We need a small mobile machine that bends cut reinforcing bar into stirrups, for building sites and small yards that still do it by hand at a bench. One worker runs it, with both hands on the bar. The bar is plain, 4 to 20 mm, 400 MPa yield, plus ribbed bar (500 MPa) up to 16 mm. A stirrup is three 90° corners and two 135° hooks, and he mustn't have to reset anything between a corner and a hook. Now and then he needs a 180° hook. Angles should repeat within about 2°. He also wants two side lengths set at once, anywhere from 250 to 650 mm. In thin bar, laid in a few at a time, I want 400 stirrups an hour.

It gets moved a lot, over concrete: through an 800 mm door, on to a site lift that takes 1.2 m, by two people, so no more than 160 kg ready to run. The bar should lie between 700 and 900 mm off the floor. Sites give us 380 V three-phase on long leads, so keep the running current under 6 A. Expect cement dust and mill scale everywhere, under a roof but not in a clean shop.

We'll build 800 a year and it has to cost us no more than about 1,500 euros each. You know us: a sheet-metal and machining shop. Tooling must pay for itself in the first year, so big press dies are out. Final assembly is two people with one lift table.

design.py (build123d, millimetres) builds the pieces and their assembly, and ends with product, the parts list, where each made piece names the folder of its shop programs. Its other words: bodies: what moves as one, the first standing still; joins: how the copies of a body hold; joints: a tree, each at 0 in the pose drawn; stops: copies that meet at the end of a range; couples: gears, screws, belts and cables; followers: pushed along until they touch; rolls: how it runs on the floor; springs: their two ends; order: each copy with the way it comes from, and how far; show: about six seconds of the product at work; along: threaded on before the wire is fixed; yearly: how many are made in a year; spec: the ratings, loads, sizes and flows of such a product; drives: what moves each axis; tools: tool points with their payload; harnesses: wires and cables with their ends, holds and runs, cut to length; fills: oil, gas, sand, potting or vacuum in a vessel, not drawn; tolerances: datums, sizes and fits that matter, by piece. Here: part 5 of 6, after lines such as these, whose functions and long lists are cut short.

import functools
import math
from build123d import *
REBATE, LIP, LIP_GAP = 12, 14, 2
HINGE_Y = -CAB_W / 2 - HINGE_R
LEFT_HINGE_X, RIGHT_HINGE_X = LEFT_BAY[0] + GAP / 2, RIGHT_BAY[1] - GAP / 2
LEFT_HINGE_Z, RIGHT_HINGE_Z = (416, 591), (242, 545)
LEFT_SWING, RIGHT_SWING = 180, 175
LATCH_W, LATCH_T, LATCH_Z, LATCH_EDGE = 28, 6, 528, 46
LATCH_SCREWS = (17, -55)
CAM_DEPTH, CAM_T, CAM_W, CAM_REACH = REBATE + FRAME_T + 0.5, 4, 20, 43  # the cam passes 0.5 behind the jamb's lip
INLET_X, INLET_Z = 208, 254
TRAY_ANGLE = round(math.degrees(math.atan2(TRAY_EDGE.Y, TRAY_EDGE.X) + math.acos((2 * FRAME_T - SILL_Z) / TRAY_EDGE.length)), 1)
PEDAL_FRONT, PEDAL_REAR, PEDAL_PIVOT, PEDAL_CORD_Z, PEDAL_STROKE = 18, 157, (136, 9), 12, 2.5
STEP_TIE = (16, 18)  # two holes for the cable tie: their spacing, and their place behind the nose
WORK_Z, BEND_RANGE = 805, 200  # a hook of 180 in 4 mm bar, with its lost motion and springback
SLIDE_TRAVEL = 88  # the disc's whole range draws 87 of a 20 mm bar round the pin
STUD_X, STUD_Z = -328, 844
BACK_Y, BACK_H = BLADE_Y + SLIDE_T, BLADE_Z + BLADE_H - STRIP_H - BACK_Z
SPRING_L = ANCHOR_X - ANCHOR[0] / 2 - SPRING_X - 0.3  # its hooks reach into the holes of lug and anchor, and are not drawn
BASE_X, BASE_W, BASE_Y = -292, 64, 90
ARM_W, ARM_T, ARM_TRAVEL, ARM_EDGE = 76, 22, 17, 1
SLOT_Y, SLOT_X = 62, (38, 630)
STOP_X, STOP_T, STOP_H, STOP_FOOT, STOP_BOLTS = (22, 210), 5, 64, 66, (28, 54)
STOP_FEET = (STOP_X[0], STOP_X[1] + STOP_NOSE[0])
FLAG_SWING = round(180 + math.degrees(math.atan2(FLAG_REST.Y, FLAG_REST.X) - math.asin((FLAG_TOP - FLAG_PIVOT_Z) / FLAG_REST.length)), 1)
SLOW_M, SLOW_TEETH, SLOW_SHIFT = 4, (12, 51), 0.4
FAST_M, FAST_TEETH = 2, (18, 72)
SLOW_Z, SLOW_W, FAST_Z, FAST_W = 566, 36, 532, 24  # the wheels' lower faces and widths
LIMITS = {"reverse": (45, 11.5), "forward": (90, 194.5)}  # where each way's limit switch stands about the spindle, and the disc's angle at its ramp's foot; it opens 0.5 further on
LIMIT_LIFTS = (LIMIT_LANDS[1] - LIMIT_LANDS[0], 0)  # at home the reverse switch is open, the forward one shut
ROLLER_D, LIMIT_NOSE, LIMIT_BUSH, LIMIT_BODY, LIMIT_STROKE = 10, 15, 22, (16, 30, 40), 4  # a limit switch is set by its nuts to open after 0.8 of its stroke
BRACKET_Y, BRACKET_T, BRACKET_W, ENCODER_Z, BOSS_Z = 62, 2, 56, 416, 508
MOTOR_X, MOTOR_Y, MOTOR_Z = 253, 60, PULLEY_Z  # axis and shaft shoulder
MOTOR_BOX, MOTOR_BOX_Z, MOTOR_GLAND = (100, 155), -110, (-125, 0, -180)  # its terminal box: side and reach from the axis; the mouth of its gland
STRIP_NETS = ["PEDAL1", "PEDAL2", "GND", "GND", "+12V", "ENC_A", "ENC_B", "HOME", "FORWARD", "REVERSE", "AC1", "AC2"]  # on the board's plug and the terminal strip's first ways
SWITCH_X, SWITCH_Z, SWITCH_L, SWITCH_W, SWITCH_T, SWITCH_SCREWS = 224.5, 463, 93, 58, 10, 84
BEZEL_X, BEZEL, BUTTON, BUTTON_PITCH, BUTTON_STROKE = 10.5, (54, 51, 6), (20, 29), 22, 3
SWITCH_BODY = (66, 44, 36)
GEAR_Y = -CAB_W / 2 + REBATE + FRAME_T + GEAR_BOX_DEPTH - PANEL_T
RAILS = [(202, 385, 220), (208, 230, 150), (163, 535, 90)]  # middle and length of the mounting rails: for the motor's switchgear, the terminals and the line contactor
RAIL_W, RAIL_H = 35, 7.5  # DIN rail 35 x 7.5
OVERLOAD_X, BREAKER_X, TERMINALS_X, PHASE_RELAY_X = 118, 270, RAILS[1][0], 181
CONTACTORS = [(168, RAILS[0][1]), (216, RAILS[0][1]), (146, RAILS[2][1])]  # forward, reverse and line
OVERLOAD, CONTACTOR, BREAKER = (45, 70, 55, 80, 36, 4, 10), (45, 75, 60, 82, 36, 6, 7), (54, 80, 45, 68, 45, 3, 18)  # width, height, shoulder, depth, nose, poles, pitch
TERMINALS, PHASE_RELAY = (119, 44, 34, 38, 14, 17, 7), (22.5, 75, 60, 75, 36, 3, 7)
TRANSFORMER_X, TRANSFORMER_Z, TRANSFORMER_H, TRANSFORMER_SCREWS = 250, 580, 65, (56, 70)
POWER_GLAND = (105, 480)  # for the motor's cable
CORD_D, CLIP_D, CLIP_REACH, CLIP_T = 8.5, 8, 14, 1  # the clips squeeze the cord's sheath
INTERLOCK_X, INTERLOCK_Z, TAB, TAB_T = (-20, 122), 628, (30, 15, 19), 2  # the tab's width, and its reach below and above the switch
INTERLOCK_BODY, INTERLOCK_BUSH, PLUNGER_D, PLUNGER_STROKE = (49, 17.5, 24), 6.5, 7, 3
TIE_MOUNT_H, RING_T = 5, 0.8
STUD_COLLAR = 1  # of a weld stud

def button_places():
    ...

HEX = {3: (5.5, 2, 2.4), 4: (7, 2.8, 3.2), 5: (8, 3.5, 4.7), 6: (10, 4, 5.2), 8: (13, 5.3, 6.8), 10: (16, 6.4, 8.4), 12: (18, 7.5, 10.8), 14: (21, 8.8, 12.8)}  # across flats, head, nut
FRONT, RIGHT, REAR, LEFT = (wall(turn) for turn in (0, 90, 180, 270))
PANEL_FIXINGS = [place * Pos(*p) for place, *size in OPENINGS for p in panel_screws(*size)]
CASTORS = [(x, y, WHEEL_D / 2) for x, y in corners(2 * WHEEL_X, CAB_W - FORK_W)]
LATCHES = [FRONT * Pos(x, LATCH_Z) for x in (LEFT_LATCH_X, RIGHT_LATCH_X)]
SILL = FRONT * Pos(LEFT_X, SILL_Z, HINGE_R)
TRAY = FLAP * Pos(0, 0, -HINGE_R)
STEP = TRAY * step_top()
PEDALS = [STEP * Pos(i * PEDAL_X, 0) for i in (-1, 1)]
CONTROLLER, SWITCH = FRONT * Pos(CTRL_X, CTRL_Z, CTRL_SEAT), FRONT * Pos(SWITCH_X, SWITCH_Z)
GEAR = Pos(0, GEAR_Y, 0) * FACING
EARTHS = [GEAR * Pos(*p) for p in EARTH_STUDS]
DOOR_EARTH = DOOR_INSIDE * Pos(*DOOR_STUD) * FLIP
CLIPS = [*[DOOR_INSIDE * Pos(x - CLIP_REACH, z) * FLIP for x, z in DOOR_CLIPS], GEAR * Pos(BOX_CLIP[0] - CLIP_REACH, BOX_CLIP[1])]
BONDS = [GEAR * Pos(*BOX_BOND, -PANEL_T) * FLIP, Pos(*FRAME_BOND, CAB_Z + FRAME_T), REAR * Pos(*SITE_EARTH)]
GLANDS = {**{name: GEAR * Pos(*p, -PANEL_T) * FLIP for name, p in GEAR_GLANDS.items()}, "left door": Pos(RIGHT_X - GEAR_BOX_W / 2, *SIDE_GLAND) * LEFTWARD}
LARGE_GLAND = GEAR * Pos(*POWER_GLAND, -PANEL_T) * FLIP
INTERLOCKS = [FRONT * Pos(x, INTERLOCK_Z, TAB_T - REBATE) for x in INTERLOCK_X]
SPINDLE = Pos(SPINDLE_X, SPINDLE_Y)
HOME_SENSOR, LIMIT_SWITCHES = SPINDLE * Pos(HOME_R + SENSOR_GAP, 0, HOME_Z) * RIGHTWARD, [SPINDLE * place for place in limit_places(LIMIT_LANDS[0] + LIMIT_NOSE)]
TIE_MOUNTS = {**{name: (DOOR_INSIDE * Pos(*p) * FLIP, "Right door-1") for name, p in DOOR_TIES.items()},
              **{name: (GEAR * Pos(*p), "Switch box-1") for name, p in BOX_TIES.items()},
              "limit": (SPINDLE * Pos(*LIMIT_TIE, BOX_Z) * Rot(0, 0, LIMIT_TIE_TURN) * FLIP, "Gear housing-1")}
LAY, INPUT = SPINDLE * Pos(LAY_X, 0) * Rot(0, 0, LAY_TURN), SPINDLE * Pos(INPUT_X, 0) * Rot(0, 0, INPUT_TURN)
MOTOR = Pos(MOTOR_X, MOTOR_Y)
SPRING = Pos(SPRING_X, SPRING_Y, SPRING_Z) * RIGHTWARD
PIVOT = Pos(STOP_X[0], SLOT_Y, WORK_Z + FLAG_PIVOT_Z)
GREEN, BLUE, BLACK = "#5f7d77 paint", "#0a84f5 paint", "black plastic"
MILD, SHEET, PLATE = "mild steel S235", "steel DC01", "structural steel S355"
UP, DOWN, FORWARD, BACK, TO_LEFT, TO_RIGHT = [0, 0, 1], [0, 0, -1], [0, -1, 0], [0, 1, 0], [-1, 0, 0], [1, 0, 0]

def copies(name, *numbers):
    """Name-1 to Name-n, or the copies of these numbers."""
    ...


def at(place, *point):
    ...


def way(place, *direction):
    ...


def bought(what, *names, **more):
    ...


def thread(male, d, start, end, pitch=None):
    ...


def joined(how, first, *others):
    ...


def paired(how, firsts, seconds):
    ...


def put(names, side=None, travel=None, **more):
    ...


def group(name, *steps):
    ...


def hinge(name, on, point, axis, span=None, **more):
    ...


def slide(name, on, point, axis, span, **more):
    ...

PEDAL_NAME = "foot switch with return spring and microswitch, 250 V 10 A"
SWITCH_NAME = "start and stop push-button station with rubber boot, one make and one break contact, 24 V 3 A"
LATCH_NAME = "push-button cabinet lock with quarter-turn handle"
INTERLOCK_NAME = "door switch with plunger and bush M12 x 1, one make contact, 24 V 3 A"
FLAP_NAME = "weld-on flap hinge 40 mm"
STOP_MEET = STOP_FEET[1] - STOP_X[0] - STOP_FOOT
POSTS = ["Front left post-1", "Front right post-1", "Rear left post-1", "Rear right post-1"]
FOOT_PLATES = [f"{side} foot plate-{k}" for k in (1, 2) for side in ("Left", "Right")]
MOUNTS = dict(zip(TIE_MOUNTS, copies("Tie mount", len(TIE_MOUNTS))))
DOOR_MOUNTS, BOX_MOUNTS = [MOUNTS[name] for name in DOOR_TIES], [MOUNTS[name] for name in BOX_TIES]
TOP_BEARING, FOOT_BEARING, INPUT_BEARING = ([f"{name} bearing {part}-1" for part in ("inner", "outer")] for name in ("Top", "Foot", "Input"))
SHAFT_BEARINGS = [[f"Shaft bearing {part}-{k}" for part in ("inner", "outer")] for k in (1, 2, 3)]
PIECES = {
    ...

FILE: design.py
    **bought(FLAP_NAME, "Flap hinge leaf", material=MILD, finish=BLUE),
    **bought(LATCH_NAME, "Latch case", material="zinc", finish="black paint", grams=60, threads=[thread(False, 4, (0, y, 0), (0, y, LATCH_T - 0.6)) for y in LATCH_SCREWS]),
    **bought(LATCH_NAME, "Latch handle", material="zinc", finish="black paint", grams=35, threads=[thread(False, 4, (0, 0, 0.2 - CAM_DEPTH - CAM_T), (0, 0, 10 - CAM_DEPTH - CAM_T))]),
    **bought(PEDAL_NAME, "Pedal base", material="aluminium", finish="#e6ddd0 paint", grams=230),
    **bought(PEDAL_NAME, "Pedal treadle", material="aluminium", finish="#e6ddd0 paint", grams=120),
    **bought(SWITCH_NAME, "Switch case", material="bakelite", finish=BLACK, grams=150),
    **bought(SWITCH_NAME, "Switch bezel", material="ABS", finish="#f2c21c plastic"),
    **bought(SWITCH_NAME, "Start button", material="ABS", finish="#1f9a4a plastic"),
    **bought(SWITCH_NAME, "Stop button", material="ABS", finish="#e0403c plastic"),
    **bought(INTERLOCK_NAME, "Interlock case", material="bakelite", finish=BLACK, grams=45, threads=[thread(True, 12, (0, 0, -TAB_T), (0, 0, INTERLOCK_BUSH), 1)]),
    **bought(INTERLOCK_NAME, "Interlock plunger", material="PA6", finish="red plastic"),
    **bought("tactile switch 6 x 6 with round cap", "Angle key", material="ABS", finish="#2f8df0 plastic"),
    **bought("tactile switch 6 x 6 with square cap", "Jog key", material="ABS", finish="#45d67a plastic"),
    **bought("DIN rail 35 x 7.5, 220 long", "Middle rail", material="steel", finish="zinc steel"),
    **bought("DIN rail 35 x 7.5, 150 long", "Lower rail", material="steel", finish="zinc steel"),
    **bought("DIN rail 35 x 7.5, 90 long", "Upper rail", material="steel", finish="zinc steel"),
    **bought("isolating circuit breaker, three poles, D10 400 V, with padlock hasp, finger-safe terminals and rail clip", "Breaker", material="PA6", finish="white plastic", grams=310),
    **bought("contactor 12 A, three poles, one break and one make contact, coil 24 V AC, with rail clip", "Contactor", material="PA6", finish="light grey plastic", grams=330),
    **bought("thermal overload relay 4 to 6 A, with rail clip", "Overload relay", material="PA6", finish="dark grey plastic", grams=190),
    **bought("phase sequence and phase failure relay 380 V, one make contact, with rail clip", "Phase relay", material="PA6", finish="light grey plastic", grams=90),
    **bought("terminal strip, 17 ways of 4 mm2, with rail clip", "Terminal strip", material="PA6", finish="grey plastic", grams=154),
    **bought("safety isolating control transformer 380 V / 24 V 50 VA with fuses", "Transformer", material="steel", finish="dark grey paint", grams=1300),  # a contactor draws 70 VA as it closes
    **bought("rubber grommet 9 x 14", "Grommet", material="rubber", finish="black rubber"),
    **bought("cable gland M20 x 1.5", "Large gland", material="PA6", finish=BLACK, threads=[thread(True, 20, (0, 0, 0), (0, 0, -8), 1.5)]),
    **bought("gland lock nut M20 x 1.5", "Large gland nut", material="PA6", finish=BLACK, threads=[thread(False, 20, (0, 0, 0), (0, 0, 6), 1.5)]),
    **bought("GLAND M12", "Signal gland", "Gland", finish=BLACK),
    **bought("gland lock nut M12 x 1.5", "Gland nut", material="PA6", finish=BLACK, threads=[thread(False, 12, (0, 0, 0), (0, 0, 5), 1.5)]),
    **bought("weld nut M10", "Lug nut", material=MILD, finish=GREEN, threads=[thread(False, 10, (0, 0, 0), (0, 0, HEX[10][2]))]),
    **bought("weld standoff M6 x 12", "Box standoff", material=MILD, finish=GREEN, threads=[thread(False, 6, (0, 0, 0), (0, 0, REBATE))]),
    **bought("weld stud M6 x 16", "Door stud", "Clip stud", "Bond stud", material=MILD, finish="copper", threads=[thread(True, 6, (0, 0, STUD_COLLAR), (0, 0, 16))]),
    **bought("cable clamp, P-clip 8 x 12 for M6", "Cord clip", material="PA6", finish=BLACK),
    **bought("self-adhesive cable tie mount 20 x 20", "Tie mount", material="PA6", finish="white plastic"),
    **bought("ISO7045 M6x10", "Flange screw"),
    **bought("STANDOFF M6x14", "Standoff"),
    **bought("CLINCH M5", "Hatch nut"),
    **bought("RIVET 3x1.5", "Plate rivet", finish="aluminium"),
    **bought("ISO2338 6x16", "Dowel"),
    **bought("ISO4017 M14x35", "Reducer bolt", finish=GREEN),
    **bought("ISO4017 M12x45", "Backstop bolt", finish=GREEN),
    **bought("ISO4017 M10x90", "Jack bolt"),
    **bought("ISO4017 M10x35", "Foot bolt"),
    **bought("ISO4017 M10x30", "Pivot bolt", finish="steel"),
    **bought("ISO4017 M10x25", "Pulley bolt"),
    **bought("ISO4017 M8x20", "Input bolt"),
    **bought("ISO4017 M8x20", "Stop bolt", finish=BLUE),
    **bought("ISO4017 M6x20", "Earth stud"),
    **bought("ISO4017 M6x16", "Post bolt", "Cover bolt", "Housing bolt"),
    **bought("ISO4017 M6x12", "Bracket bolt"),
    **bought("ISO4017 M5x8", "Hatch bolt"),
    **bought("ISO4762 M8x20", "Blade screw", finish="blackened steel"),
    **bought("ISO4762 M6x20", "Strip screw", finish="blackened steel"),
    **bought("ISO4762 M5x12", "Cap screw"),
    **bought("ISO10642 M5x16", "Shelf screw", finish="zinc steel"),
    **bought("ISO4026 M8x16", "Disc set screw"),
    **bought("ISO4026 M6x12", "Cam set screw"),
    **bought("ISO7045 M6x12", "Panel screw"),
    **bought("ISO7045 M4x16", "Controller screw", finish="brass"),
    **bought("ISO7045 M4x10", "Pedal screw", "Box screw", "Collar screw"),
    **bought("ISO7045 M4x8", "Cam screw"),
    **bought("ISO7045 M4x6", "Latch screw"),
    **bought("ISO7045 M3x12", "Switch screw", finish="brass"),
    **bought("ISO7045 M3x8", "Encoder screw"),
    **bought("TAPPING 2.9x8", "Board screw"),
    **bought("ISO4035 M12x1", "Sensor nut", "Limit switch nut", "Interlock nut"),
    **bought("ISO7040 M10", "Foot nut"),
    **bought("ISO4032 M10", "Jack nut", "Pivot nut"),
    **bought("ISO4032 M6", "Earth nut", "Door nut", "Clip nut", "Bond nut"),
    **bought("ISO4032 M4", "Pedal nut", "Controller nut", "Box nut"),
    **bought("ISO4032 M3", "Switch nut"),
    **bought("spring lock washer DIN 127 B M10", "Motor lock washer", material="spring steel", finish="blackened steel"),
    **bought("spring lock washer DIN 127 B M8", "Input lock washer", material="spring steel", finish="blackened steel"),
    **bought("serrated lock washer DIN 6798 A M6", "Toothed washer", material="spring steel", finish="zinc steel"),
    **bought("ISO7089 M12", "Backstop washer", finish=GREEN),
    **bought("ISO7089 M10", "Foot washer"),
    **bought("ISO7089 M6", "Bond washer"),
    **bought("ISO7089 M4", "Cam washer"),
}

BODIES = {
    "frame": ["Table-1"],
    "disc": ["Disc-1", "Centre pin-1", "Disc set screw-1", "Blade holder-1", "Disc blade-1", *copies("Blade screw", 3), "Spindle-1", "Output wheel-1", "Wheel key-1", "Circlip-1",
             TOP_BEARING[0], FOOT_BEARING[0], "Home cam-1", "Cam set screw-1", "Coupling-1", "Encoder shaft-1"],
    "layshaft": ["Layshaft-1", "Lay wheel-1", "Lay key-1", "Lay spacer-1", *copies("Shaft bearing inner", 2)],
    "input shaft": ["Input shaft-1", INPUT_BEARING[0], "Shaft bearing inner-3", "Large pulley-1", "Input key-1", "Input washer-1", "Input lock washer-1", "Input bolt-1"],
    "motor": ["Motor shaft-1", "Motor key-1", "Small pulley-1", "Motor washer-1", "Motor lock washer-1", "Pulley bolt-1"],
    "backstop": ["Backstop arm-1", "Backstop rib-1", "Backstop plate-1", "Spring lug-1", "Blade spring-1", "Blade buffer-1", "Grease nipple-1"],
    "sliding blade": ["Sliding blade-1", "Blade strip-1", *copies("Strip screw", 4), "Blade stud-1", "Spring anchor-1"],
    "first stop": ["Flip stop post-1", "Flip stop foot-1", "Pivot bolt-1", *copies("Pivot nut", 2), "Clamp bar-1", *copies("Stop bolt", 1, 2)],
    "flip stop": ["Flip stop-1"],
    "length stop": ["Length stop-1", "Length stop foot-1", "Clamp bar-2", *copies("Stop bolt", 3, 4)],
    "left door": ["Left door-1", *copies("Hinge socket", 1, 2), "Latch case-1", *copies("Latch screw", 1, 2)],
    "right door": ["Right door-1", *copies("Hinge socket", 3, 4), "Latch case-2", *copies("Latch screw", 3, 4), "Rating plate-1", *copies("Plate rivet", 4), "Grommet-1",
                   "Controller case-1", "Controller gasket-1", "Overlay-1", "Key foil-1", *copies("Display window", 2), "Controller board-1", *copies("Angle key", 4), *copies("Jog key", 3), *copies("Board screw", 4),
                   *copies("Controller screw", 4), *copies("Controller nut", 4), "Switch case-1", "Switch bezel-1", *copies("Switch screw", 2), *copies("Switch nut", 2),
                   "Door stud-1", "Door nut-1", *copies("Clip stud", 2), *copies("Cord clip", 2), *copies("Clip nut", 2), *DOOR_MOUNTS],
    "left latch": ["Latch handle-1", "Latch cam-1", "Cam washer-1", "Cam screw-1"],
    "right latch": ["Latch handle-2", "Latch cam-2", "Cam washer-2", "Cam screw-2"],
    "left plunger": ["Interlock plunger-1"],
    "right plunger": ["Interlock plunger-2"],
    **{f"{name} limit plunger": [f"Limit switch plunger-{k}"] for k, name in enumerate(LIMITS, 1)},
    "start button": ["Start button-1"],
    "stop button": ["Stop button-1"],
    "tray": ["Pedal tray-1", "Pedal step-1", *copies("Step rib", 2), *copies("Flap hinge leaf", 2), *copies("Pedal base", 2), *copies("Pedal screw", 4), *copies("Pedal nut", 4)],
    "left pedal": ["Pedal treadle-1"],
    "right pedal": ["Pedal treadle-2"],
    **{f"castor {k}": [f"Castor wheel-{k}"] for k in (1, 2, 3, 4)},
}

# Welds are MIG fillets and stitches; the blade holder's upper one first fills the disc's bevel, the gussets are spot welded, and three plug welds from below tie the head plate to guide bar and backstop base.
# Thread lock secures the reducer bolts, the screws of both blades and both latch cams, the blade's stud and buffer, the spring anchor and both set screws; it is not listed
JOINS = [
    *joined("weld", "Table-1", "Head plate-1", *POSTS, "Long top rail-1", "Rear top rail-1", *copies("Side top rail", 2), "Motor post-1", "Guide bar-1", "Backstop base-1", "Rest peg-1", "Belt guard-1"),
    ["Belt guard-1", "Motor post-1", "weld"],
    *[[name, POSTS[p], "weld"] for names, ends in ((["Long bottom rail-1", "Long top rail-1"], (0, 1)), (["Long bottom rail-2", "Rear top rail-1"], (2, 3)),
                                                   (["Side bottom rail-1", "Side top rail-1"], (0, 2)), (["Side bottom rail-2", "Side top rail-2"], (1, 3))) for name in names for p in ends],
    *joined("weld", "Middle post-1", "Long bottom rail-1", "Long top rail-1", *copies("Box standoff", 1, 3)),
    *joined("weld", "Cross tie-1", *copies("Long bottom rail", 2), "Motor post-1"),
    *joined("weld", "Motor plate-1", "Motor post-1", POSTS[3], "Jack lug-1"),
    *joined("weld", POSTS[1], *copies("Box standoff", 2, 4), *copies("Hinge pin", 3, 4)),
    *joined("weld", POSTS[0], *copies("Hinge pin", 1, 2)),
    *joined("weld", "Long bottom rail-1", *copies("Flap hinge base", 2)),
    *paired("weld", FOOT_PLATES, POSTS),
    *paired("weld", copies("Castor fork", 4), FOOT_PLATES),
    *paired("weld", copies("Castor fork", 4), POSTS),
    *paired("weld", FOOT_PLATES, copies("Side bottom rail", 1, 2, 1, 2)),
    *paired("weld", FOOT_PLATES, copies("Long bottom rail", 1, 1, 2, 2)),
    *paired("weld", copies("Gusset", 12), [POSTS[p] for p in (2, 0, 2, 0, 1, 3, 1, 3, 3, 2, 3, 2)]),
    *paired("press", copies("Standoff", 12), copies("Gusset", 12)),
    *joined("weld", "Left door-1", *copies("Hinge socket", 1, 2)),
    *joined("weld", "Right door-1", *copies("Hinge socket", 3, 4), "Door stud-1", *copies("Clip stud", 2)),
    ["Clip stud-3", "Switch box-1", "weld"],
    *joined("glue", "Door seal-1", "Middle post-1", POSTS[1], "Long bottom rail-1", "Long top rail-1"),
    *joined("glue", "Switch box-1", *copies("Box seal", 2)),
    *joined("weld", "Long top rail-1", *copies("Interlock tab", 2)),
    *paired("weld", copies("Bond stud", 3), ["Switch box-1", "Side bottom rail-2", "Long bottom rail-2"]),
    *paired("press", copies("Hatch nut", 4), copies("Guard hatch", 1, 1, 2, 2)),
    *[[MOUNTS[name], base, "glue"] for name, (_, base) in TIE_MOUNTS.items()],
    *joined("weld", "Pedal tray-1", "Pedal step-1", *copies("Step rib", 2), *copies("Flap hinge leaf", 2)),
    *joined("weld", "Pedal step-1", *copies("Step rib", 2)),
    *joined("weld", "Backstop arm-1", "Backstop plate-1", "Backstop rib-1"),
    *joined("weld", "Flip stop post-1", "Flip stop foot-1", "Pivot bolt-1"),
    ["Lug nut-1", "Jack lug-1", "weld"],
    ["Guide bar-1", "Backstop base-1", "weld"],
    *joined("weld", "Backstop plate-1", "Backstop rib-1", "Spring lug-1"),
    ["Blade holder-1", "Disc-1", "weld"],
    ["Length stop foot-1", "Length stop-1", "weld"],
    ["Coupling sleeve-1", "Sensor bracket-1", "weld"],
    ["Centre pin-1", "Spindle-1", "rests"],
    *joined("press", "Spindle-1", "Output wheel-1", TOP_BEARING[0], FOOT_BEARING[0]),
    *joined("press", "Layshaft-1", "Lay wheel-1", *copies("Shaft bearing inner", 2)),
    *joined("press", "Input shaft-1", INPUT_BEARING[0], "Shaft bearing inner-3"),
    *joined("press", "Gear housing-1", "Shaft seal-1", *copies("Dowel", 2)),
    ["Shaft seal-2", "Gear cover-1", "press"],
    ["Top seal-1", "Seal cap-1", "press"],
    ["Circlip-1", "Spindle-1", "snap"],
    *joined("clamp", "Coupling-1", "Spindle-1", "Encoder shaft-1"),
    *joined("glue", "Overlay-1", "Controller case-1", *copies("Display window", 2)),
    *joined("glue", "Key foil-1", "Controller case-1", "Overlay-1"),
    *joined("solder", "Controller board-1", *copies("Angle key", 4), *copies("Jog key", 3)),
    *joined("clamp", "Middle rail-1", "Breaker-1", *copies("Contactor", 2), "Overload relay-1"),
    *joined("clamp", "Upper rail-1", "Contactor-3", "Phase relay-1"),
    ["Terminal strip-1", "Lower rail-1", "clamp"],
    ["Grommet-1", "Right door-1", "snap"],
]

# The motor's take-up on its slots is made with tools at assembly, and is not listed as a joint
JOINTS = [
    hinge("disc", "frame", at(SPINDLE, 0, 0, WORK_Z), DOWN, [0, BEND_RANGE]),
    hinge("layshaft", "frame", at(LAY, 0, 0, SLOW_Z), DOWN),
    hinge("input shaft", "frame", at(INPUT, 0, 0, SLOW_Z), DOWN),
    hinge("motor", "frame", at(MOTOR, 0, 0, MOTOR_Z), DOWN),
    slide("backstop", "frame", (BASE_X, BASE_Y, WORK_Z), FORWARD, [0, ARM_TRAVEL], holds_by=["Backstop washer-1", "Backstop arm-1"]),
    slide("sliding blade", "backstop", (STUD_X, BACK_Y, STUD_Z), TO_RIGHT, [0, SLIDE_TRAVEL], after={"disc": BEND_RANGE}),  # only the bar moves it, as the disc draws that in
    slide("first stop", "frame", (STOP_X[0], SLOT_Y, WORK_Z), TO_RIGHT, [SLOT_X[0] - STOP_X[0] - STOP_BOLTS[0], STOP_MEET], holds_by=["Clamp bar-1", "Shelf-1"]),
    hinge("flip stop", "first stop", at(PIVOT, 0, 0, 0), TO_LEFT, [0, FLAG_SWING], holds_by="hand"),
    slide("length stop", "frame", (STOP_FEET[1], SLOT_Y, WORK_Z), TO_RIGHT, [-STOP_MEET, SLOT_X[1] - STOP_FEET[1] - STOP_BOLTS[1]], holds_by=["Clamp bar-2", "Shelf-1"]),
    hinge("left door", "frame", (LEFT_HINGE_X, HINGE_Y, LEFT_HINGE_Z[0]), DOWN, [0, LEFT_SWING], after={"left latch": 90}, holds_by="hand", lifts_off=True),
    hinge("right door", "frame", (RIGHT_HINGE_X, HINGE_Y, RIGHT_HINGE_Z[0]), UP, [0, RIGHT_SWING], after={"right latch": 90}, holds_by="hand", lifts_off=True),
    *[hinge(f"{side} latch", f"{side} door", at(LATCHES[k], 0, 0, 0), BACK, [0, 90], holds_by=[f"Latch handle-{k + 1}", f"Latch case-{k + 1}"]) for k, side in enumerate(("left", "right"))],
    hinge("tray", "frame", at(SILL, 0, 0, 0), TO_LEFT, [0, TRAY_ANGLE], after={"left latch": 90, "left door": 120}, holds_by="hand"),
    # Pedals, buttons and plungers return by springs inside the bought units, which are not drawn; holds_by names the unit's two parts
    *[hinge(f"{side} pedal", "tray", at(PEDALS[k], 0, *PEDAL_PIVOT), TO_RIGHT, [0, PEDAL_STROKE], holds_by=[f"Pedal treadle-{k + 1}", f"Pedal base-{k + 1}"]) for k, side in enumerate(("left", "right"))],
    *[slide(f"{name} button", "right door", at(SWITCH, *p, SWITCH_T), BACK, [0, BUTTON_STROKE], holds_by=[f"{name.title()} button-1", "Switch bezel-1"]) for name, p in zip(("start", "stop"), button_places())],
    *[slide(f"{side} plunger", "frame", at(place, 0, 0, 0), FORWARD, [0, PLUNGER_STROKE]) for side, place in zip(("left", "right"), INTERLOCKS)],
    *[slide(f"{name} limit plunger", "frame", at(place, 0, 0, 0), way(place, 0, 0, 1), [-lift, LIMIT_STROKE - lift]) for name, place, lift in zip(LIMITS, LIMIT_SWITCHES, LIMIT_LIFTS)],
    *[hinge(f"castor {k + 1}", "frame", p, BACK) for k, p in enumerate(CASTORS)],
]

STEP_UP = way(STEP, 0, 0, 1)
ORDER = [
    put(POSTS[0]),
    put("Long bottom rail-1", TO_RIGHT, 60), put("Long top rail-1", TO_RIGHT, 60), put(POSTS[1], TO_RIGHT, 60),
    put("Middle post-1", FORWARD, 60),
    put(copies("Side bottom rail", 2), BACK, 60), put(copies("Side top rail", 2), BACK, 60),
    put(POSTS[2:], BACK, 100), put("Cross tie-1", BACK, 60),
    put("Long bottom rail-2", BACK, 60),
    put(FOOT_PLATES, DOWN, 30),
    *[group(f"gusset {k}", put(f"Gusset-{k}"), put(f"Standoff-{k}", way(place, 0, 0, -1), 20)) for k, place in enumerate(PANEL_FIXINGS, 1)],
    *[put(f"@gusset {k}", way(place, 0, 0, -1), 30) for k, place in enumerate(PANEL_FIXINGS, 1) if k != 11],
    put("Motor post-1", UP, 60),
    group("motor plate", put("Motor plate-1"), put("Jack lug-1", FORWARD, 30), put("Lug nut-1", TO_LEFT, 30)), put("@motor plate", UP, 60),
    put("Belt guard-1", UP, 130), put("@gusset 11", path=[[-20, 0, 0], [0, 30, 0]]), put("Rear top rail-1", BACK, 60),
    put(copies("Box standoff", 4), BACK, 60), put(copies("Interlock tab", 2), FORWARD, 30), put("Bond stud-2", UP, 30), put("Bond stud-3", BACK, 30),
    group("table", put("Table-1"), put("Head plate-1", DOWN, 60), put(["Guide bar-1", "Rest peg-1"], UP, 30), put("Backstop base-1", UP, 60)),
    put("@table", UP, 100),
    put(copies("Hinge pin", 4), FORWARD, 30),
    *[put([f"Castor fork-{k}", f"Castor wheel-{k}"], DOWN, 40) for k in (1, 2, 3, 4)],
    group("tray", put("Pedal tray-1"), put(copies("Step rib", 2), way(TRAY, 0, 0, -1), 40), put("Pedal step-1", way(TRAY, 0, 0, -1), 60),
          *[put([f"Flap hinge leaf-{k}", f"Flap hinge base-{k}"], way(TRAY, 0, 0, 1), 30) for k in (1, 2)]),
    put("@tray", FORWARD, 80),
    *[put([f"Pedal base-{k}", f"Pedal treadle-{k}"], STEP_UP, 60) for k in (1, 2)],
    put(copies("Pedal screw", 4), STEP_UP, 30), put(copies("Pedal nut", 4), way(STEP, 0, 0, -1), 8),
    put(copies("Shelf post", 4), UP, 30), put(copies("Post bolt", 1, 2, 3), DOWN, 700), put("Post bolt-4", path=[[0, 0, -30], [-60, 0, 0], [0, 0, -700]]),
    put("Shelf-1", UP, 30), put(copies("Shelf screw", 4), UP, 30),
    group("first stop", put("Flip stop post-1"), put("Flip stop foot-1", TO_RIGHT, 30), put("Pivot bolt-1", TO_RIGHT, 40),
          put("Flip stop-1", TO_LEFT, 40), put("Pivot nut-1", TO_LEFT, 30), put("Pivot nut-2", TO_LEFT, 30)),
    group("length stop", put("Length stop-1"), put("Length stop foot-1", TO_RIGHT, 30)),
    put("@first stop", UP, 30), put("@length stop", UP, 30), put(copies("Clamp bar", 2), BACK, 50), put(copies("Stop bolt", 4), UP, 30),

    *[put([f"Interlock case-{k}", f"Interlock plunger-{k}"], path=[[0, 30, 0], [0, 0, -60], [0, -100, 0]]) for k in (1, 2)], put(copies("Interlock nut", 2), FORWARD, 30),
    put("Door seal-1", FORWARD, 30),
    group("left door", put("Left door-1"), put(copies("Hinge socket", 1, 2), FORWARD, 30), put(["Latch case-1", "Latch handle-1"], FORWARD, 40), put(copies("Latch screw", 1, 2), BACK, 20)),
    group("right door", put("Right door-1"), put(copies("Hinge socket", 3, 4), FORWARD, 30), put(["Door stud-1", *copies("Clip stud", 2)], BACK, 30),
          put(["Latch case-2", "Latch handle-2"], FORWARD, 40), put([*copies("Latch screw", 3, 4), *DOOR_MOUNTS, *copies("Cord clip", 2)], BACK, 30), put(["Door nut-1", *copies("Clip nut", 2)], BACK, 30),
          put("Rating plate-1", FORWARD, 20), put(copies("Plate rivet", 4), FORWARD, 20), put("Grommet-1", FORWARD, 20),
          group("controller", put("Controller case-1"), put("Overlay-1", FORWARD, 20), put("Key foil-1", FORWARD, 20), put(copies("Display window", 2), BACK, 20),
                group("board", put("Controller board-1"), put([*copies("Angle key", 4), *copies("Jog key", 3)], FORWARD, 20)),
                put("@board", BACK, 30), put(copies("Board screw", 4), BACK, 20)),
          put("Controller gasket-1", FORWARD, 20), put("@controller", FORWARD, 30), put(copies("Controller screw", 4), FORWARD, 30), put(copies("Controller nut", 4), BACK, 20),
          put(["Switch case-1", "Switch bezel-1", "Start button-1", "Stop button-1"], FORWARD, 60), put(copies("Switch screw", 2), FORWARD, 30), put(copies("Switch nut", 2), BACK, 20)),
    put("@left door", UP, 20, turn={"at": [LEFT_HINGE_X, HINGE_Y, 0], "axis": DOWN, "angle": 130}),
    put("@right door", UP, 20, turn={"at": [RIGHT_HINGE_X, HINGE_Y, 0], "axis": UP, "angle": 130}),
    *[put(copies(name, 2), path=[[0, 50, 0], [0, 0, -300], [-100, 0, 0], [0, 0, -200]]) for name in ("Latch cam", "Cam washer", "Cam screw")],

    group("switchgear", put("Switch box-1"), put("Clip stud-3", FORWARD, 150), put("Bond stud-1", BACK, 40), put(["Upper rail-1", "Middle rail-1", "Lower rail-1", "Transformer-1", *BOX_MOUNTS], FORWARD, 150),
          put([*copies("Box screw", 10), "Cord clip-3"], FORWARD, 130), put(copies("Box nut", 10), BACK, 20), put("Clip nut-3", FORWARD, 130),
          put("Gland-3", TO_LEFT, 40), put("Gland nut-7", path=[[20, 0, 0], [0, -100, 0]]),
          put([*copies("Signal gland", 4), *copies("Gland", 2), "Large gland-1", *copies("Earth stud", 2)], BACK, 40), put([*copies("Gland nut", 6), "Large gland nut-1", *copies("Earth nut", 2)], FORWARD, 130),
          put(["Breaker-1", *copies("Contactor", 3), "Phase relay-1", "Overload relay-1", "Terminal strip-1"], FORWARD, 150), put(copies("Earth nut", 3, 4), FORWARD, 130)),
    put("@switchgear", path=[[0, 45, 0], [20, 0, 0], [0, 105, 0], [450, 0, 0]]),
    put(copies("Flange screw", 1, 3), path=[[0, 60, 0], [-40, 0, 0], [0, 0, -560]]), put(copies("Flange screw", 2, 4), path=[[0, 100, 0], [100, 0, 0]]),
    put("Box seal-1", path=[[0, 30, 0], [0, 0, -200]]), put("Box seal-2", path=[[0, 30, 0], [-300, 0, 0], [0, 0, -700]]),
    put("Bond washer-1", BACK, 30), put("Bond washer-2", BACK, 30),
    *[step for name in ("Toothed washer", "Bond nut") for step in (put(copies(name, 1, 3), BACK, 30), put(f"{name}-2", path=[[0, 0, 20], [-40, 0, 0], [0, 0, -120]]))],

    group("motor", put(["Motor case-1", "Motor shaft-1"]), put("Motor collar-1", UP, 80), put(copies("Collar screw", 3), UP, 30),
          put("Motor key-1", TO_RIGHT, 20), put("Small pulley-1", UP, 80), put("Motor washer-1", UP, 20), put("Motor lock washer-1", UP, 20), put("Pulley bolt-1", UP, 40)),
    put("@motor", path=[[0, 0, -80], [0, -25, 0], [350, 0, 0]]),  # a jack through the open floor carries it until its feet are bolted
    *[step for k in (1, 2, 3, 4) for step in (
        group(f"foot bolt {k}", put(f"Foot bolt-{k}"), put(f"Foot washer-{k}", FORWARD, 40)), put(f"@foot bolt {k}", path=[[0, 34, 0], [-50, 0, 0], [0, 120, 0]]))],
    *[put(f"{name}-{first + k}", path=[[0, -17, 0], [20 * (-1) ** (k + 1), 0, 0], [0, 0, -560]]) for name, first in (("Foot washer", 5), ("Foot nut", 1)) for k in range(4)],
    group("jack", put("Jack bolt-1"), put("Jack nut-1", TO_RIGHT, 50)), put("@jack", path=[[-160, 0, 0], [0, 130, 0]]),

    group("reducer",
          put("Gear housing-1"), put(copies("Dowel", 2), UP, 30), put("Plug washer-1", DOWN, 30), put("Drain plug-1", DOWN, 30),
          group("input shaft", put("Input shaft-1"), put(INPUT_BEARING, DOWN, 30), put(SHAFT_BEARINGS[2], UP, 90)),
          group("layshaft", put("Layshaft-1"), put("Lay key-1", way(LAY, 1, 0, 0), 30), put("Lay wheel-1", DOWN, 60), put("Lay spacer-1", DOWN, 40),
                put(SHAFT_BEARINGS[0], DOWN, 30), put(SHAFT_BEARINGS[1], UP, 30)),
          group("spindle", put("Spindle-1"), put("Wheel key-1", TO_RIGHT, 30), put("Output wheel-1", DOWN, 180), put("Circlip-1", DOWN, 130), put(FOOT_BEARING, DOWN, 100)),
          # Each wheel reaches under the next shaft's upper bearing: the three shafts are meshed in a lifting yoke, and lowered into their seats together.
          group("gear train", put("@layshaft"), put("@input shaft", TO_RIGHT, 40), put("@spindle", TO_LEFT, 80)),
          put("@gear train", UP, 260),
          put("Housing gasket-1", UP, 220), put("Gear cover-1", UP, 220), put(copies("Housing bolt", 8), UP, 30),
          put(TOP_BEARING, UP, 90), put("Shaft seal-1", DOWN, 80), put("Shaft seal-2", UP, 80), put("Breather plug-1", UP, 80), put(MOUNTS["limit"], DOWN, 30),
          put("Cover ring-1", FORWARD, 30), put("Inspection cover-1", FORWARD, 30), put(copies("Cover bolt", 4), FORWARD, 30),
          put("Input key-1", way(INPUT, 1, 0, 0), 20), put("Large pulley-1", UP, 120), put("Input washer-1", UP, 80), put("Input lock washer-1", UP, 80), put("Input bolt-1", UP, 90),
          put("Home cam-1", DOWN, 60), put("Cam set screw-1", TO_RIGHT, 20)),
    # It rides in through the left side on a lift table, past motor and switchgear, and comes out the same way for service.
    # Two M14 rods through the table wind it up by its pillars until the spigot is home; the bolts then take their place.
    put("@reducer", path=[[0, 0, -6], [0, 6, 0], [0, 0, -56], [-55, 0, 0], [0, 0, -108], [0, -15, 0], [-800, 0, 0]]),
    put(copies("Reducer bolt", 4), UP, 50),
    put("Shim-1", UP, 80), group("seal cap", put("Seal cap-1"), put("Top seal-1", UP, 20)), put("@seal cap", UP, 80), put(copies("Cap screw", 4), UP, 30),
    group("disc", put("Disc-1"), put("Blade holder-1", UP, 30), put("Disc blade-1", FORWARD, 30), put(copies("Blade screw", 3), FORWARD, 40)),
    put("@disc", UP, 60), put("Disc set screw-1", TO_RIGHT, 70), put("Centre pin-1", UP, 130),
    group("sensors", put("Sensor bracket-1"), put("Coupling sleeve-1", UP, 30), put(["Encoder body-1", "Encoder shaft-1"], DOWN, 40),
          put(copies("Encoder screw", 3), UP, 65), put("Coupling-1", UP, 50),
          group("home sensor", put("Home sensor-1"), put("Sensor nut-2", TO_RIGHT, 45)), put("@home sensor", TO_RIGHT, 40), put("Sensor nut-1", TO_LEFT, 30),
          *[step for k, place in enumerate(LIMIT_SWITCHES, 1) for step in (
              group(f"limit switch {k}", put([f"Limit switch case-{k}", f"Limit switch plunger-{k}"]), put(f"Limit switch nut-{k + 2}", way(place, 0, 0, -1), 40)),
              put(f"@limit switch {k}", way(place, 0, 0, 1), 60), put(f"Limit switch nut-{k}", way(place, 0, 0, -1), 26))]),
    put("@sensors", DOWN, 90), put(copies("Bracket bolt", 2), DOWN, 14),

    group("backstop", put("Backstop arm-1"), put("Backstop plate-1", FORWARD, 30), put("Backstop rib-1", UP, 60), put("Spring lug-1", BACK, 30),
          put("Blade buffer-1", path=[[10, 0, 0], [0, -30, 0]]),
          group("sliding blade", put("Sliding blade-1"), put("Blade strip-1", BACK, 30), put(copies("Strip screw", 4), FORWARD, 40), put("Spring anchor-1", BACK, 30)),
          put("@sliding blade", FORWARD, 40), put("Blade stud-1", BACK, 50), put("Blade spring-1", BACK, 30), put("Grease nipple-1", BACK, 30)),
    put("@backstop", UP, 100), put(copies("Backstop washer", 4), UP, 20), put(copies("Backstop bolt", 4), UP, 60),

    *[group(f"hatch {k}", put(f"Guard hatch-{k}"), put(copies("Hatch nut", 2 * k - 1, 2 * k), UP, 20)) for k in (1, 2)],
    put("@hatch 1", path=[[52, 0, 0], [0, 164, 0], [50, 0, 0], [0, 200, 0]]), put("@hatch 2", BACK, 380),
    put("Hatch bolt-1", path=[[0, 0, -12], [-60, 0, 0], [0, 120, 0]]), put("Hatch bolt-2", path=[[0, 0, -200], [-100, 0, 0], [0, 0, -400]]),
    put("Hatch bolt-3", path=[[0, 0, -12], [0, -30, 0], [0, 0, -700]]), put("Hatch bolt-4", path=[[0, 0, -12], [0, 120, 0]]),
    put("Belt-1", in_place="wound"), put("Belt-2", in_place="wound"),  # endless: with the motor slid in, they are passed in at the guard's open back and laid over the pulleys
    put("Side panel-1", TO_LEFT, 40), put("Side panel-2", TO_RIGHT, 40), put("Rear panel-1", path=[[0, 16, 0], [0, 0, -20], [0, 40, 0]]),
    put(copies("Panel screw", 4), TO_LEFT, 30), put(copies("Panel screw", 5, 6, 7, 8), TO_RIGHT, 30), put(copies("Panel screw", 9, 10, 11, 12), BACK, 30),
]


def row(copy, x, z, device, side, poles=None):
    """The screw terminals at the upper (1) or lower (-1) end of a unit on a rail, numbered from the left."""
    _, height, shoulder, _, _, count, pitch = device
    pins = {str(k): [x + (k - (count + 1) / 2) * pitch, GEAR_Y - RAIL_H - shoulder + 12, z + side * height / 2] for k in poles or range(1, count + 1)}
    return {"on": copy, "by": "ferrule", "at": [round(sum(p[k] for p in pins.values()) / len(pins), 2) for k in range(3)], "out": [0, 0, side], "pins": pins}


def strip(side, *poles):
    return row("Terminal strip-1", TERMINALS_X, RAILS[1][1], TERMINALS, side, poles)


def breaker(side):
    return row("Breaker-1", BREAKER_X, RAILS[0][1], BREAKER, side)


def contactor_row(k, side, *poles):
    """Poles 1 to 3 switch the motor, 4 is the break contact, 5 the coil and 6 the make contact."""
    return row(f"Contactor-{k}", *CONTACTORS[k - 1], CONTACTOR, side, poles)


def phase_relay(side, *poles):
    """The phases come in above; its contact, below, is shut while all three are there in the right order."""
    return row("Phase relay-1", PHASE_RELAY_X, RAILS[2][1], PHASE_RELAY, side, poles)


def overload(side, *poles):
    """Pole 4 opens when the relay trips."""
    return row("Overload relay-1", OVERLOAD_X, RAILS[0][1], OVERLOAD, side, poles)


def clipped(k):
    return {"by": f"Cord clip-{k}", "at": at(CLIPS[k - 1], CLIP_REACH, 0, STUD_COLLAR + CLIP_T + CLIP_D / 2), "along": UP}


def transformer(x):
    return {"on": "Transformer-1", "by": "ferrule", "at": at(GEAR, TRANSFORMER_X + x, TRANSFORMER_Z - 10, TRANSFORMER_H + 6), "out": DOWN, "row": TO_RIGHT, "pitch": 8}


def earth(k, out):
    return {"on": f"Earth stud-{k}", "by": "ring M6", "at": at(EARTHS[k - 1], 0, 0, HEX[6][2]), "out": out, "row": FORWARD}


def tie(name, bundle):
    place = TIE_MOUNTS[name][0]
    return {"tie": MOUNTS[name], "at": at(place, 0, 0, TIE_MOUNT_H + bundle / 2), "along": way(place, 0, 1, 0)}


def gripped(copy, place):
    return {"by": copy, "at": at(place, 0, 0, 14), "along": way(place, 0, 0, 1)}


def through(name):
    return gripped(dict(zip(GLANDS, copies("Signal gland", 4) + copies("Gland", 3)))[name], GLANDS[name])


def stud_ring(copy, place, out):
    return {"on": copy, "by": "ring M6", "at": at(place, 0, 0, STUD_COLLAR), "out": out, "row": way(place, 0, 0, 1)}


def interlock(k):
    return {"on": f"Interlock case-{k}", "by": "ferrule", "at": at(INTERLOCKS[k - 1], 0, 0, -TAB_T - INTERLOCK_BODY[2]), "out": BACK, "row": TO_RIGHT, "pitch": 12}


def phases(nets, first, second, poles=(1, 2, 3)):
    return [[net, f"{first}.{k + 1}", f"{second}.{pole}", "1.5 mm2 black", 5] for k, (net, pole) in enumerate(zip(nets, poles))]


def coil_wire(net, first, second):
    return [net, first, second, "0.75 mm2 600 V red", 0.5]


def limit_lead(k):
    place = LIMIT_SWITCHES[k - 1]
    return {"on": f"Limit switch case-{k}", "by": "lead", "at": at(place, 0, 0, LIMIT_BUSH + LIMIT_BODY[2]), "out": way(place, 0, 0, 1)}


def pedal_lead(k):
    return {"on": f"Pedal base-{k}", "by": "lead", "at": at(PEDALS[k - 1], 0, PEDAL_FRONT - 5, PEDAL_CORD_Z), "out": way(STEP, 0, -1, 0)}


PHASES = [("L1", "black"), ("L2", "blue"), ("L3", "red")]
FUSED, SWITCHED, REVERSED, MOTOR_NETS = ["F1", "F2", "F3"], ["S1", "S2", "S3"], ["T1", "T2", "T3"], ["U", "V", "W"]
CORD_END, CORE_ENDS = [222, -262, 92], [[209, -262, 42], [249, -266, 46], [257, -258, 48]]
EARTH_WIRE, BRAKE_WIRE, DOOR_WIRE = "1.5 mm2 green-yellow", "1.5 mm2 blue", "AWG22 600 V red"
# Supply: 380 V three-phase, 5 A. The three-core cable runs unbroken through the right door to the breaker, which isolates the machine and takes a padlock.
# Earth: the site's lead goes on the stud outside the rear rail; from the welded frame to the switch box, and from there to the motor and the right door.
# Power: breaker, line contactor, forward and reverse contactors, overload relay, motor. The door carries 24 V only.
# Brake: its rectifier is in the motor's terminal box; the reversing contactors' make contacts break its DC side, so that it sets in 30 ms.
# Control: 24 V AC, 2 A, from the transformer through STOP (FEED to HOLD) and START (HOLD to AC1). The line contactor then holds itself.
# AC1 feeds that contactor's coil and the controller, whose relays switch the reversing contactors' coils, each through its own limit switch and the other's break contact.
# The line contactor's coil returns through the phase relay, and all three through the overload relay and both door switches.
# STOP, a door, an overload or a wrong phase drops the line contactor and the controller: nothing moves again until START and then a pedal are pressed.
# Limits: nothing bridges them, and each leaves the other way free. The controller cuts the return at 15 and the longest bend at 185, the switches open at 11 and 195;
# if they must stop the disc, a worn brake's run-on of 18 ends at -7 and 213, and the tools would meet at -16 and 221.
# Inputs, at 12 V DC from the controller, over the terminal strip: two pedals, encoder A and B, and the home sensor.
HARNESSES = [
    {"name": "Supply", "after": "@switchgear",
     "ends": {"breaker": breaker(-1), "inner": {"by": "strip", "at": at(CLIPS[2], CLIP_REACH, 20, STUD_COLLAR + CLIP_T + CLIP_D / 2), "along": UP},
              "jacket": {"by": "strip", "at": CORD_END, "along": [0.17, 0, -1], "body": "right door"},
              **{net: {"by": "open", "at": p, "out": [(CORD_END[0] - p[0]) / 40, 0, 1], "body": "right door"} for (net, _), p in zip(PHASES, CORE_ENDS)}},
     "holds": {"inlet clip": clipped(1), "door clip": clipped(2), "box clip": clipped(3), "grommet": {"by": "Grommet-1", "at": at(FRONT, INLET_X, INLET_Z, 0), "along": BACK}},
     "runs": [["breaker", 68, "inner", 20, "box clip", 315, [285, -165, 205], "door clip", 140, [246, -208, 410], "inlet clip", 145, "grommet", 190, [208, -258, 195], "jacket"],
              *[["jacket", length, net] for (net, _), length in zip(PHASES, (55, 56, 60))]],
     "cables": [{"kind": "3x2.5 flex cable", "d": CORD_D, "from": "inner", "to": "jacket", "cores": [[net, str(k), str(k), colour, 5] for k, (net, colour) in enumerate(PHASES, 1)]}],
     "wires": [[net, f"{first}.{k}", second, f"2.5 mm2 {colour}", 5] for k, (net, colour) in enumerate(PHASES, 1) for first, second in (("jacket", f"{net}.1"), ("inner", f"breaker.{k}"))]},
    {"name": "Feed links", "after": "Earth nut-3",
     "ends": {"breaker": breaker(1), "primary": transformer(12), "phases": phase_relay(1), "line": contactor_row(3, 1, 1, 2, 3)},
     "holds": {"fork": {"at": [262, -160, 490], "along": UP}, "upper fork": {"at": [195, -155, 612], "along": TO_LEFT}},
     "runs": [["breaker", 70, "fork", 80, "primary"], ["fork", 160, [203, -160, 540], "upper fork", 40, "phases"], ["upper fork", 80, "line"]],
     "wires": [*phases(FUSED, "breaker", "line"), *[[net, f"line.{k}", f"phases.{k}", "0.75 mm2 600 V black", 0.1] for k, net in enumerate(FUSED, 1)],
               *[[net, f"breaker.{k}", f"primary.{k}", "0.75 mm2 600 V black", 0.1] for k, net in enumerate(FUSED[:2], 1)]]},
    {"name": "Line links", "after": "Earth nut-3",
     "ends": {"line": contactor_row(3, -1, 1, 2, 3), "forward": contactor_row(1, 1), "reverse": contactor_row(2, 1)},
     "runs": [["line", 80, "forward", 70, "reverse"]],
     "wires": [*phases(SWITCHED, "line", "forward"), *phases(SWITCHED, "forward", "reverse"), ["BRAKE1", "forward.6", "reverse.6", BRAKE_WIRE, 0.5],
               coil_wire("COIL_F", "reverse.4", "forward.5"), coil_wire("COIL_R", "forward.4", "reverse.5")]},
    {"name": "Control supply", "after": "Earth nut-3",
     "ends": {"secondary": transformer(-12), "strip": strip(1, 11, 12, 13, 14, 15), "phases": phase_relay(-1, 1, 3), "line below": contactor_row(3, -1, 5, 6), "line above": contactor_row(3, 1, 5, 6)},
     "holds": {"riser": tie("riser", 6), "fork": {"at": [235, -125, 490], "along": TO_LEFT}, "left fork": {"at": [200, -125, 470], "along": TO_LEFT}},
     "runs": [{"via": ["strip", 225, [305, -120, 330], "riser"], "cover": "ties"}, ["riser", 105, "fork", 95, "secondary"], ["fork", 43, "left fork", 45, "phases"], ["left fork", 60, "line below"],
              ["fork", 195, [203, -120, 540], [190, -125, 605], "line above"]],
     "wires": [coil_wire("FEED", "secondary.1", "strip.14"), coil_wire("AC2", "secondary.2", "strip.12"), coil_wire("HOLD", "strip.15", "line above.6"),
               coil_wire("AC1", "strip.11", "line below.6"), coil_wire("AC1", "line below.6", "line above.5"),
               coil_wire("COIL_L", "line below.5", "phases.1"), coil_wire("COILS", "phases.3", "strip.13")]},
    {"name": "Reversing links", "after": "Earth nut-3",
     "ends": {"forward": contactor_row(1, -1), "reverse": contactor_row(2, -1), "overload": overload(-1), "strip": strip(1, 13, 16, 17)},
     "holds": {"fork": {"at": [(CONTACTORS[0][0] + CONTACTORS[1][0]) / 2, -160, 315], "along": TO_RIGHT}},
     "runs": [["strip", 100, "fork"], ["reverse", 41, "fork", 41, "forward", 75, "overload"]],
     "wires": [*phases(REVERSED, "forward", "reverse", (3, 2, 1)), *phases(REVERSED, "forward", "overload"), ["BRAKE2", "forward.6", "reverse.6", BRAKE_WIRE, 0.5],
               coil_wire("LIMIT_F", "strip.16", "reverse.4"), coil_wire("LIMIT_R", "strip.17", "forward.4"),
               coil_wire("COILS", "strip.13", "reverse.5"), coil_wire("COILS", "reverse.5", "forward.5"), coil_wire("COILS", "forward.5", "overload.4")]},
    {"name": "Door control", "after": "@switchgear",
     "ends": {"controller": {"board": "Controller board-1", "ref": "J1", "out": BACK}, "strip": strip(-1, *range(1, 13), 14, 15), "earth": earth(2, TO_RIGHT), "door": stud_ring("Door stud-1", DOOR_EARTH, DOWN),
              "switch": {"on": "Switch case-1", "by": "ferrule", "at": at(SWITCH, 0, SWITCH_BODY[1] / 2, -22), "out": UP, "row": TO_RIGHT, "pitch": 10}},
     "holds": {"door tie": tie("control", 8), "box tie": tie("control loop", 8)},
     "runs": [["controller", 80, "door tie"], ["switch", 130, [270, -195, 525], "door tie"], ["door", 120, "door tie"], {"via": ["door tie", 305, [312, -170, 380], "box tie"], "cover": "spiral"},
              ["box tie", 175, [290, -125, 195], "strip"], ["box tie", 125, "earth"]],
     "wires": [*[[net, f"controller.{k}", f"strip.{k}", DOOR_WIRE if k > 8 else "AWG22 600 V blue", 1 if k > 8 else 0.1] for k, net in enumerate(STRIP_NETS, 1)],
               *[[net, f"switch.{k}", f"strip.{pole}", DOOR_WIRE, 1] for k, (net, pole) in enumerate((("FEED", 14), ("HOLD", 15), ("AC1", 11)), 1)], ["PE", "door.1", "earth.1", EARTH_WIRE]]},
    {"name": "Interlocks", "after": "@switchgear",
     "ends": {"overload": overload(1, 4), "secondary": transformer(-12), "left": interlock(1), "right": interlock(2),
              "jacket": {"by": "strip", "at": at(GLANDS["left door"], 0, 0, -20), "along": TO_RIGHT}},
     "holds": {"gland": through("left door"), "fork": {"at": [112, -165, 590], "along": UP}},
     "runs": [["left", 120, "gland", 34, "jacket", 54, "fork"], ["right", 48, "fork", 180, [112, -170, 480], "overload"], ["fork", 180, [160, -190, 585], [215, -185, 540], "secondary"]],
     "cables": [{"kind": "2x0.75 cable", "d": 5.6, "from": "left", "to": "jacket", "cores": [["DOORS", "1", "1", "brown", 0.5], ["AC2", "2", "2", "blue", 0.5]]}],
     "wires": [coil_wire("TRIP", "overload.4", "right.1"), ["DOORS", "right.2", "jacket.1", "0.75 mm2 600 V brown", 0.5], ["AC2", "jacket.2", "secondary.2", "0.75 mm2 600 V blue", 0.5]]},
    {"name": "Frame bond", "after": "Bond nut-2",
     "ends": {"box": stud_ring("Bond stud-1", BONDS[0], TO_RIGHT), "frame": stud_ring("Bond stud-2", BONDS[1], BACK)},
     "runs": [["box", 140, "frame"]],
     "wires": [["PE", "box.1", "frame.1", "2.5 mm2 green-yellow"]]},
    {"name": "Motor", "after": "@motor",
     "ends": {"motor": {"on": "Motor case-1", "by": "lead", "at": at(MOTOR * Pos(0, 0, MOTOR_Z), *MOTOR_GLAND), "out": DOWN}, "overload": overload(1, 1, 2, 3), "earth": earth(1, DOWN),
              "brake above": contactor_row(1, 1, 6), "brake below": contactor_row(1, -1, 6), "jacket": {"by": "strip", "at": at(GEAR, *POWER_GLAND, 15), "along": FORWARD}},
     "holds": {"gland": gripped("Large gland-1", LARGE_GLAND)},
     "runs": [["motor", 235, [118, 10, 395], "gland", 30, "jacket"], ["jacket", 75, "overload"], ["jacket", 95, [101, -128, 497], "earth"], ["jacket", 120, [150, -125, 455], "brake above"],
              ["jacket", 285, [90, -130, 420], [90, -125, 335], [150, -125, 328], "brake below"]],
     "cables": [{"kind": "6x1.5 cable", "d": 9.5, "from": "motor", "to": "jacket",
                 "cores": [*[[net, str(k), str(k), "black", 5] for k, net in enumerate(MOTOR_NETS, 1)], ["PE", "4", "4", "green-yellow", 0], ["BRAKE1", "5", "5", "blue", 0.5], ["BRAKE2", "6", "6", "blue", 0.5]]}],
     "wires": [*phases(MOTOR_NETS, "jacket", "overload"), ["PE", "jacket.4", "earth.1", EARTH_WIRE],
               ["BRAKE1", "jacket.5", "brake above.6", BRAKE_WIRE, 0.5], ["BRAKE2", "jacket.6", "brake below.6", BRAKE_WIRE, 0.5]]},
    {"name": "Encoder", "after": "Bracket bolt-1",
     "ends": {"strip": strip(1, 4, 5, 6, 7), "encoder": {"on": "Encoder body-1", "by": "lead", "at": at(SPINDLE, 33, 0, ENCODER_Z - 34), "out": TO_RIGHT}},
     "holds": {"gland": through("encoder")},
     "runs": [["encoder", 360, [-40, 5, 355], [105, -25, 330], "gland", 100, "strip"]],
     "cables": [{"kind": "4x0.14 screened cable", "d": 4.5, "from": "encoder", "to": "strip",
                 "cores": [["GND", "1", "4", "black", 0.05], ["+12V", "2", "5", "red", 0.05], ["ENC_A", "3", "6", "green", 0.01], ["ENC_B", "4", "7", "white", 0.01]]}]},
    {"name": "Home", "after": "Bracket bolt-1",
     "ends": {"strip": strip(1, 4, 5, 8), "home": {"on": "Home sensor-1", "by": "lead", "at": at(HOME_SENSOR, 0, 0, 64), "out": TO_RIGHT}},
     "holds": {"gland": through("home")},
     "runs": [["home", 350, [30, 0, 430], [135, -35, 345], "gland", 85, "strip"]],
     "cables": [{"kind": "3x0.25 cable", "d": 4, "from": "home", "to": "strip", "cores": [["GND", "1", "4", "blue", 0.02], ["+12V", "2", "5", "brown", 0.02], ["HOME", "3", "8", "black", 0.01]]}]},
    {"name": "Limits", "after": "Bracket bolt-1",
     "ends": {"reverse strip": strip(1, 10, 17), "forward strip": strip(1, 9, 16), "reverse": limit_lead(1), "forward": limit_lead(2)},
     "holds": {"reverse gland": through("reverse limit"), "forward gland": through("forward limit"), "tie": tie("limit", 11.2), "fork": {"at": [135, -35, 385], "along": [0.7, -0.2, -0.7]}},
     "runs": [["reverse", 115, "tie"], ["forward", 240, [-150, 160, 490], "tie"], {"via": ["tie", 240, [60, 20, 470], "fork"], "cover": "ties"},
              ["fork", 140, "reverse gland", 82, "reverse strip"], ["fork", 125, "forward gland", 100, "forward strip"]],
     "cables": [{"kind": "2x0.75 cable", "d": 5.6, "from": name, "to": f"{name} strip", "cores": [[name.upper(), "1", first, "brown", 0.5], [net, "2", second, "blue", 0.5]]}
                for name, net, first, second in (("reverse", "LIMIT_R", "10", "17"), ("forward", "LIMIT_F", "9", "16"))]},
    {"name": "Pedals", "after": "@switchgear",
     "ends": {"left strip": strip(1, 1, 3), "right strip": strip(1, 2, 3), "left": pedal_lead(1), "right": pedal_lead(2)},
     "holds": {"step": {"tie": "Pedal step-1", "at": at(STEP, 0, STEP_TIE[1], 7.5), "along": way(STEP, 0, 1, 0)}, "mouth": {"at": [60, -35, 280], "along": TO_RIGHT},
               "left gland": through("left pedal"), "right gland": through("right pedal")},
     "runs": [["left", 110, "step"], ["right", 110, "step"],
              {"via": ["step", 500, [-145, -270, 145], [-115, -230, 172], [-55, -160, 220], [10, -60, 272], "mouth"], "cover": "conduit 10"},
              ["mouth", 75, "left gland", 95, "left strip"], ["mouth", 75, "right gland", 105, "right strip"]],
     "cables": [{"kind": "2x0.3 flex cable", "d": 4, "from": side, "to": f"{side} strip", "cores": [[net, "1", pin, "brown", 0.02], ["GND", "2", "3", "blue", 0.02]]}
                for side, net, pin in (("left", "PEDAL1", "1"), ("right", "PEDAL2", "2"))]},
]

product = {
    "name": "Digital rebar stirrup bender, 20 mm",
    "yearly": 800,
    "pieces": PIECES,
    "bodies": BODIES,
    "joins": JOINS,
    "joints": JOINTS,

    "stops": [
        {"joint": "backstop", "at": 0, "between": ["Backstop arm-1", "Backstop bolt-1"]},
        {"joint": "backstop", "at": ARM_TRAVEL, "between": ["Backstop arm-1", "Backstop bolt-1"]},
        {"joint": "sliding blade", "at": 0, "between": ["Blade stud-1", "Blade buffer-1"]},
        {"joint": "sliding blade", "at": SLIDE_TRAVEL, "between": ["Blade stud-1", "Backstop plate-1"]},
        {"joint": "first stop", "at": SLOT_X[0] - STOP_X[0] - STOP_BOLTS[0], "between": ["Stop bolt-1", "Shelf-1"]},
        {"joint": "first stop", "at": STOP_MEET, "between": ["Flip stop foot-1", "Length stop foot-1"]},
        *[{"joint": "flip stop", "at": angle, "between": ["Flip stop-1", "Shelf-1"]} for angle in (0, FLAG_SWING)],
        {"joint": "length stop", "at": -STOP_MEET, "between": ["Length stop foot-1", "Flip stop foot-1"]},
        {"joint": "length stop", "at": SLOT_X[1] - STOP_FEET[1] - STOP_BOLTS[1], "between": ["Stop bolt-4", "Shelf-1"]},
        {"joint": "left door", "at": 0, "between": ["Left door-1", "Middle post-1"]},
        {"joint": "right door", "at": 0, "between": ["Right door-1", "Door seal-1"]},
        {"joint": "tray", "at": TRAY_ANGLE, "between": ["Pedal tray-1", "Middle post-1"]},
    ],
    "couples": [
        {"follows": "layshaft", "drive": "disc", "ratio": -SLOW_TEETH[1] / SLOW_TEETH[0], "between": ["Layshaft-1", "Output wheel-1"]},
        {"follows": "input shaft", "drive": "layshaft", "ratio": -FAST_TEETH[1] / FAST_TEETH[0], "between": ["Input shaft-1", "Lay wheel-1"]},
        {"follows": "motor", "drive": "input shaft", "between": ["Small pulley-1", "Large pulley-1"], "belt": "Belt-1"},
    ],
    "followers": [*[{"joint": f"{side} plunger", "between": [f"Interlock plunger-{k}", f"{side.title()} door-1"], "toward": 1} for k, side in enumerate(("left", "right"), 1)],
                  *[{"joint": f"{name} limit plunger", "between": [f"Limit switch plunger-{k}", "Home cam-1"], "toward": -1} for k, name in enumerate(LIMITS, 1)]],
    "springs": [{"copy": "Blade spring-1", "from": ["backstop", at(SPRING, 0, 0, 0)], "to": ["sliding blade", at(SPRING, 0, 0, SPRING_L)]}],
    "rolls": {"along": TO_RIGHT, "wheels": [[f"castor {k}", f"Castor wheel-{k}"] for k in (1, 2, 3, 4)]},
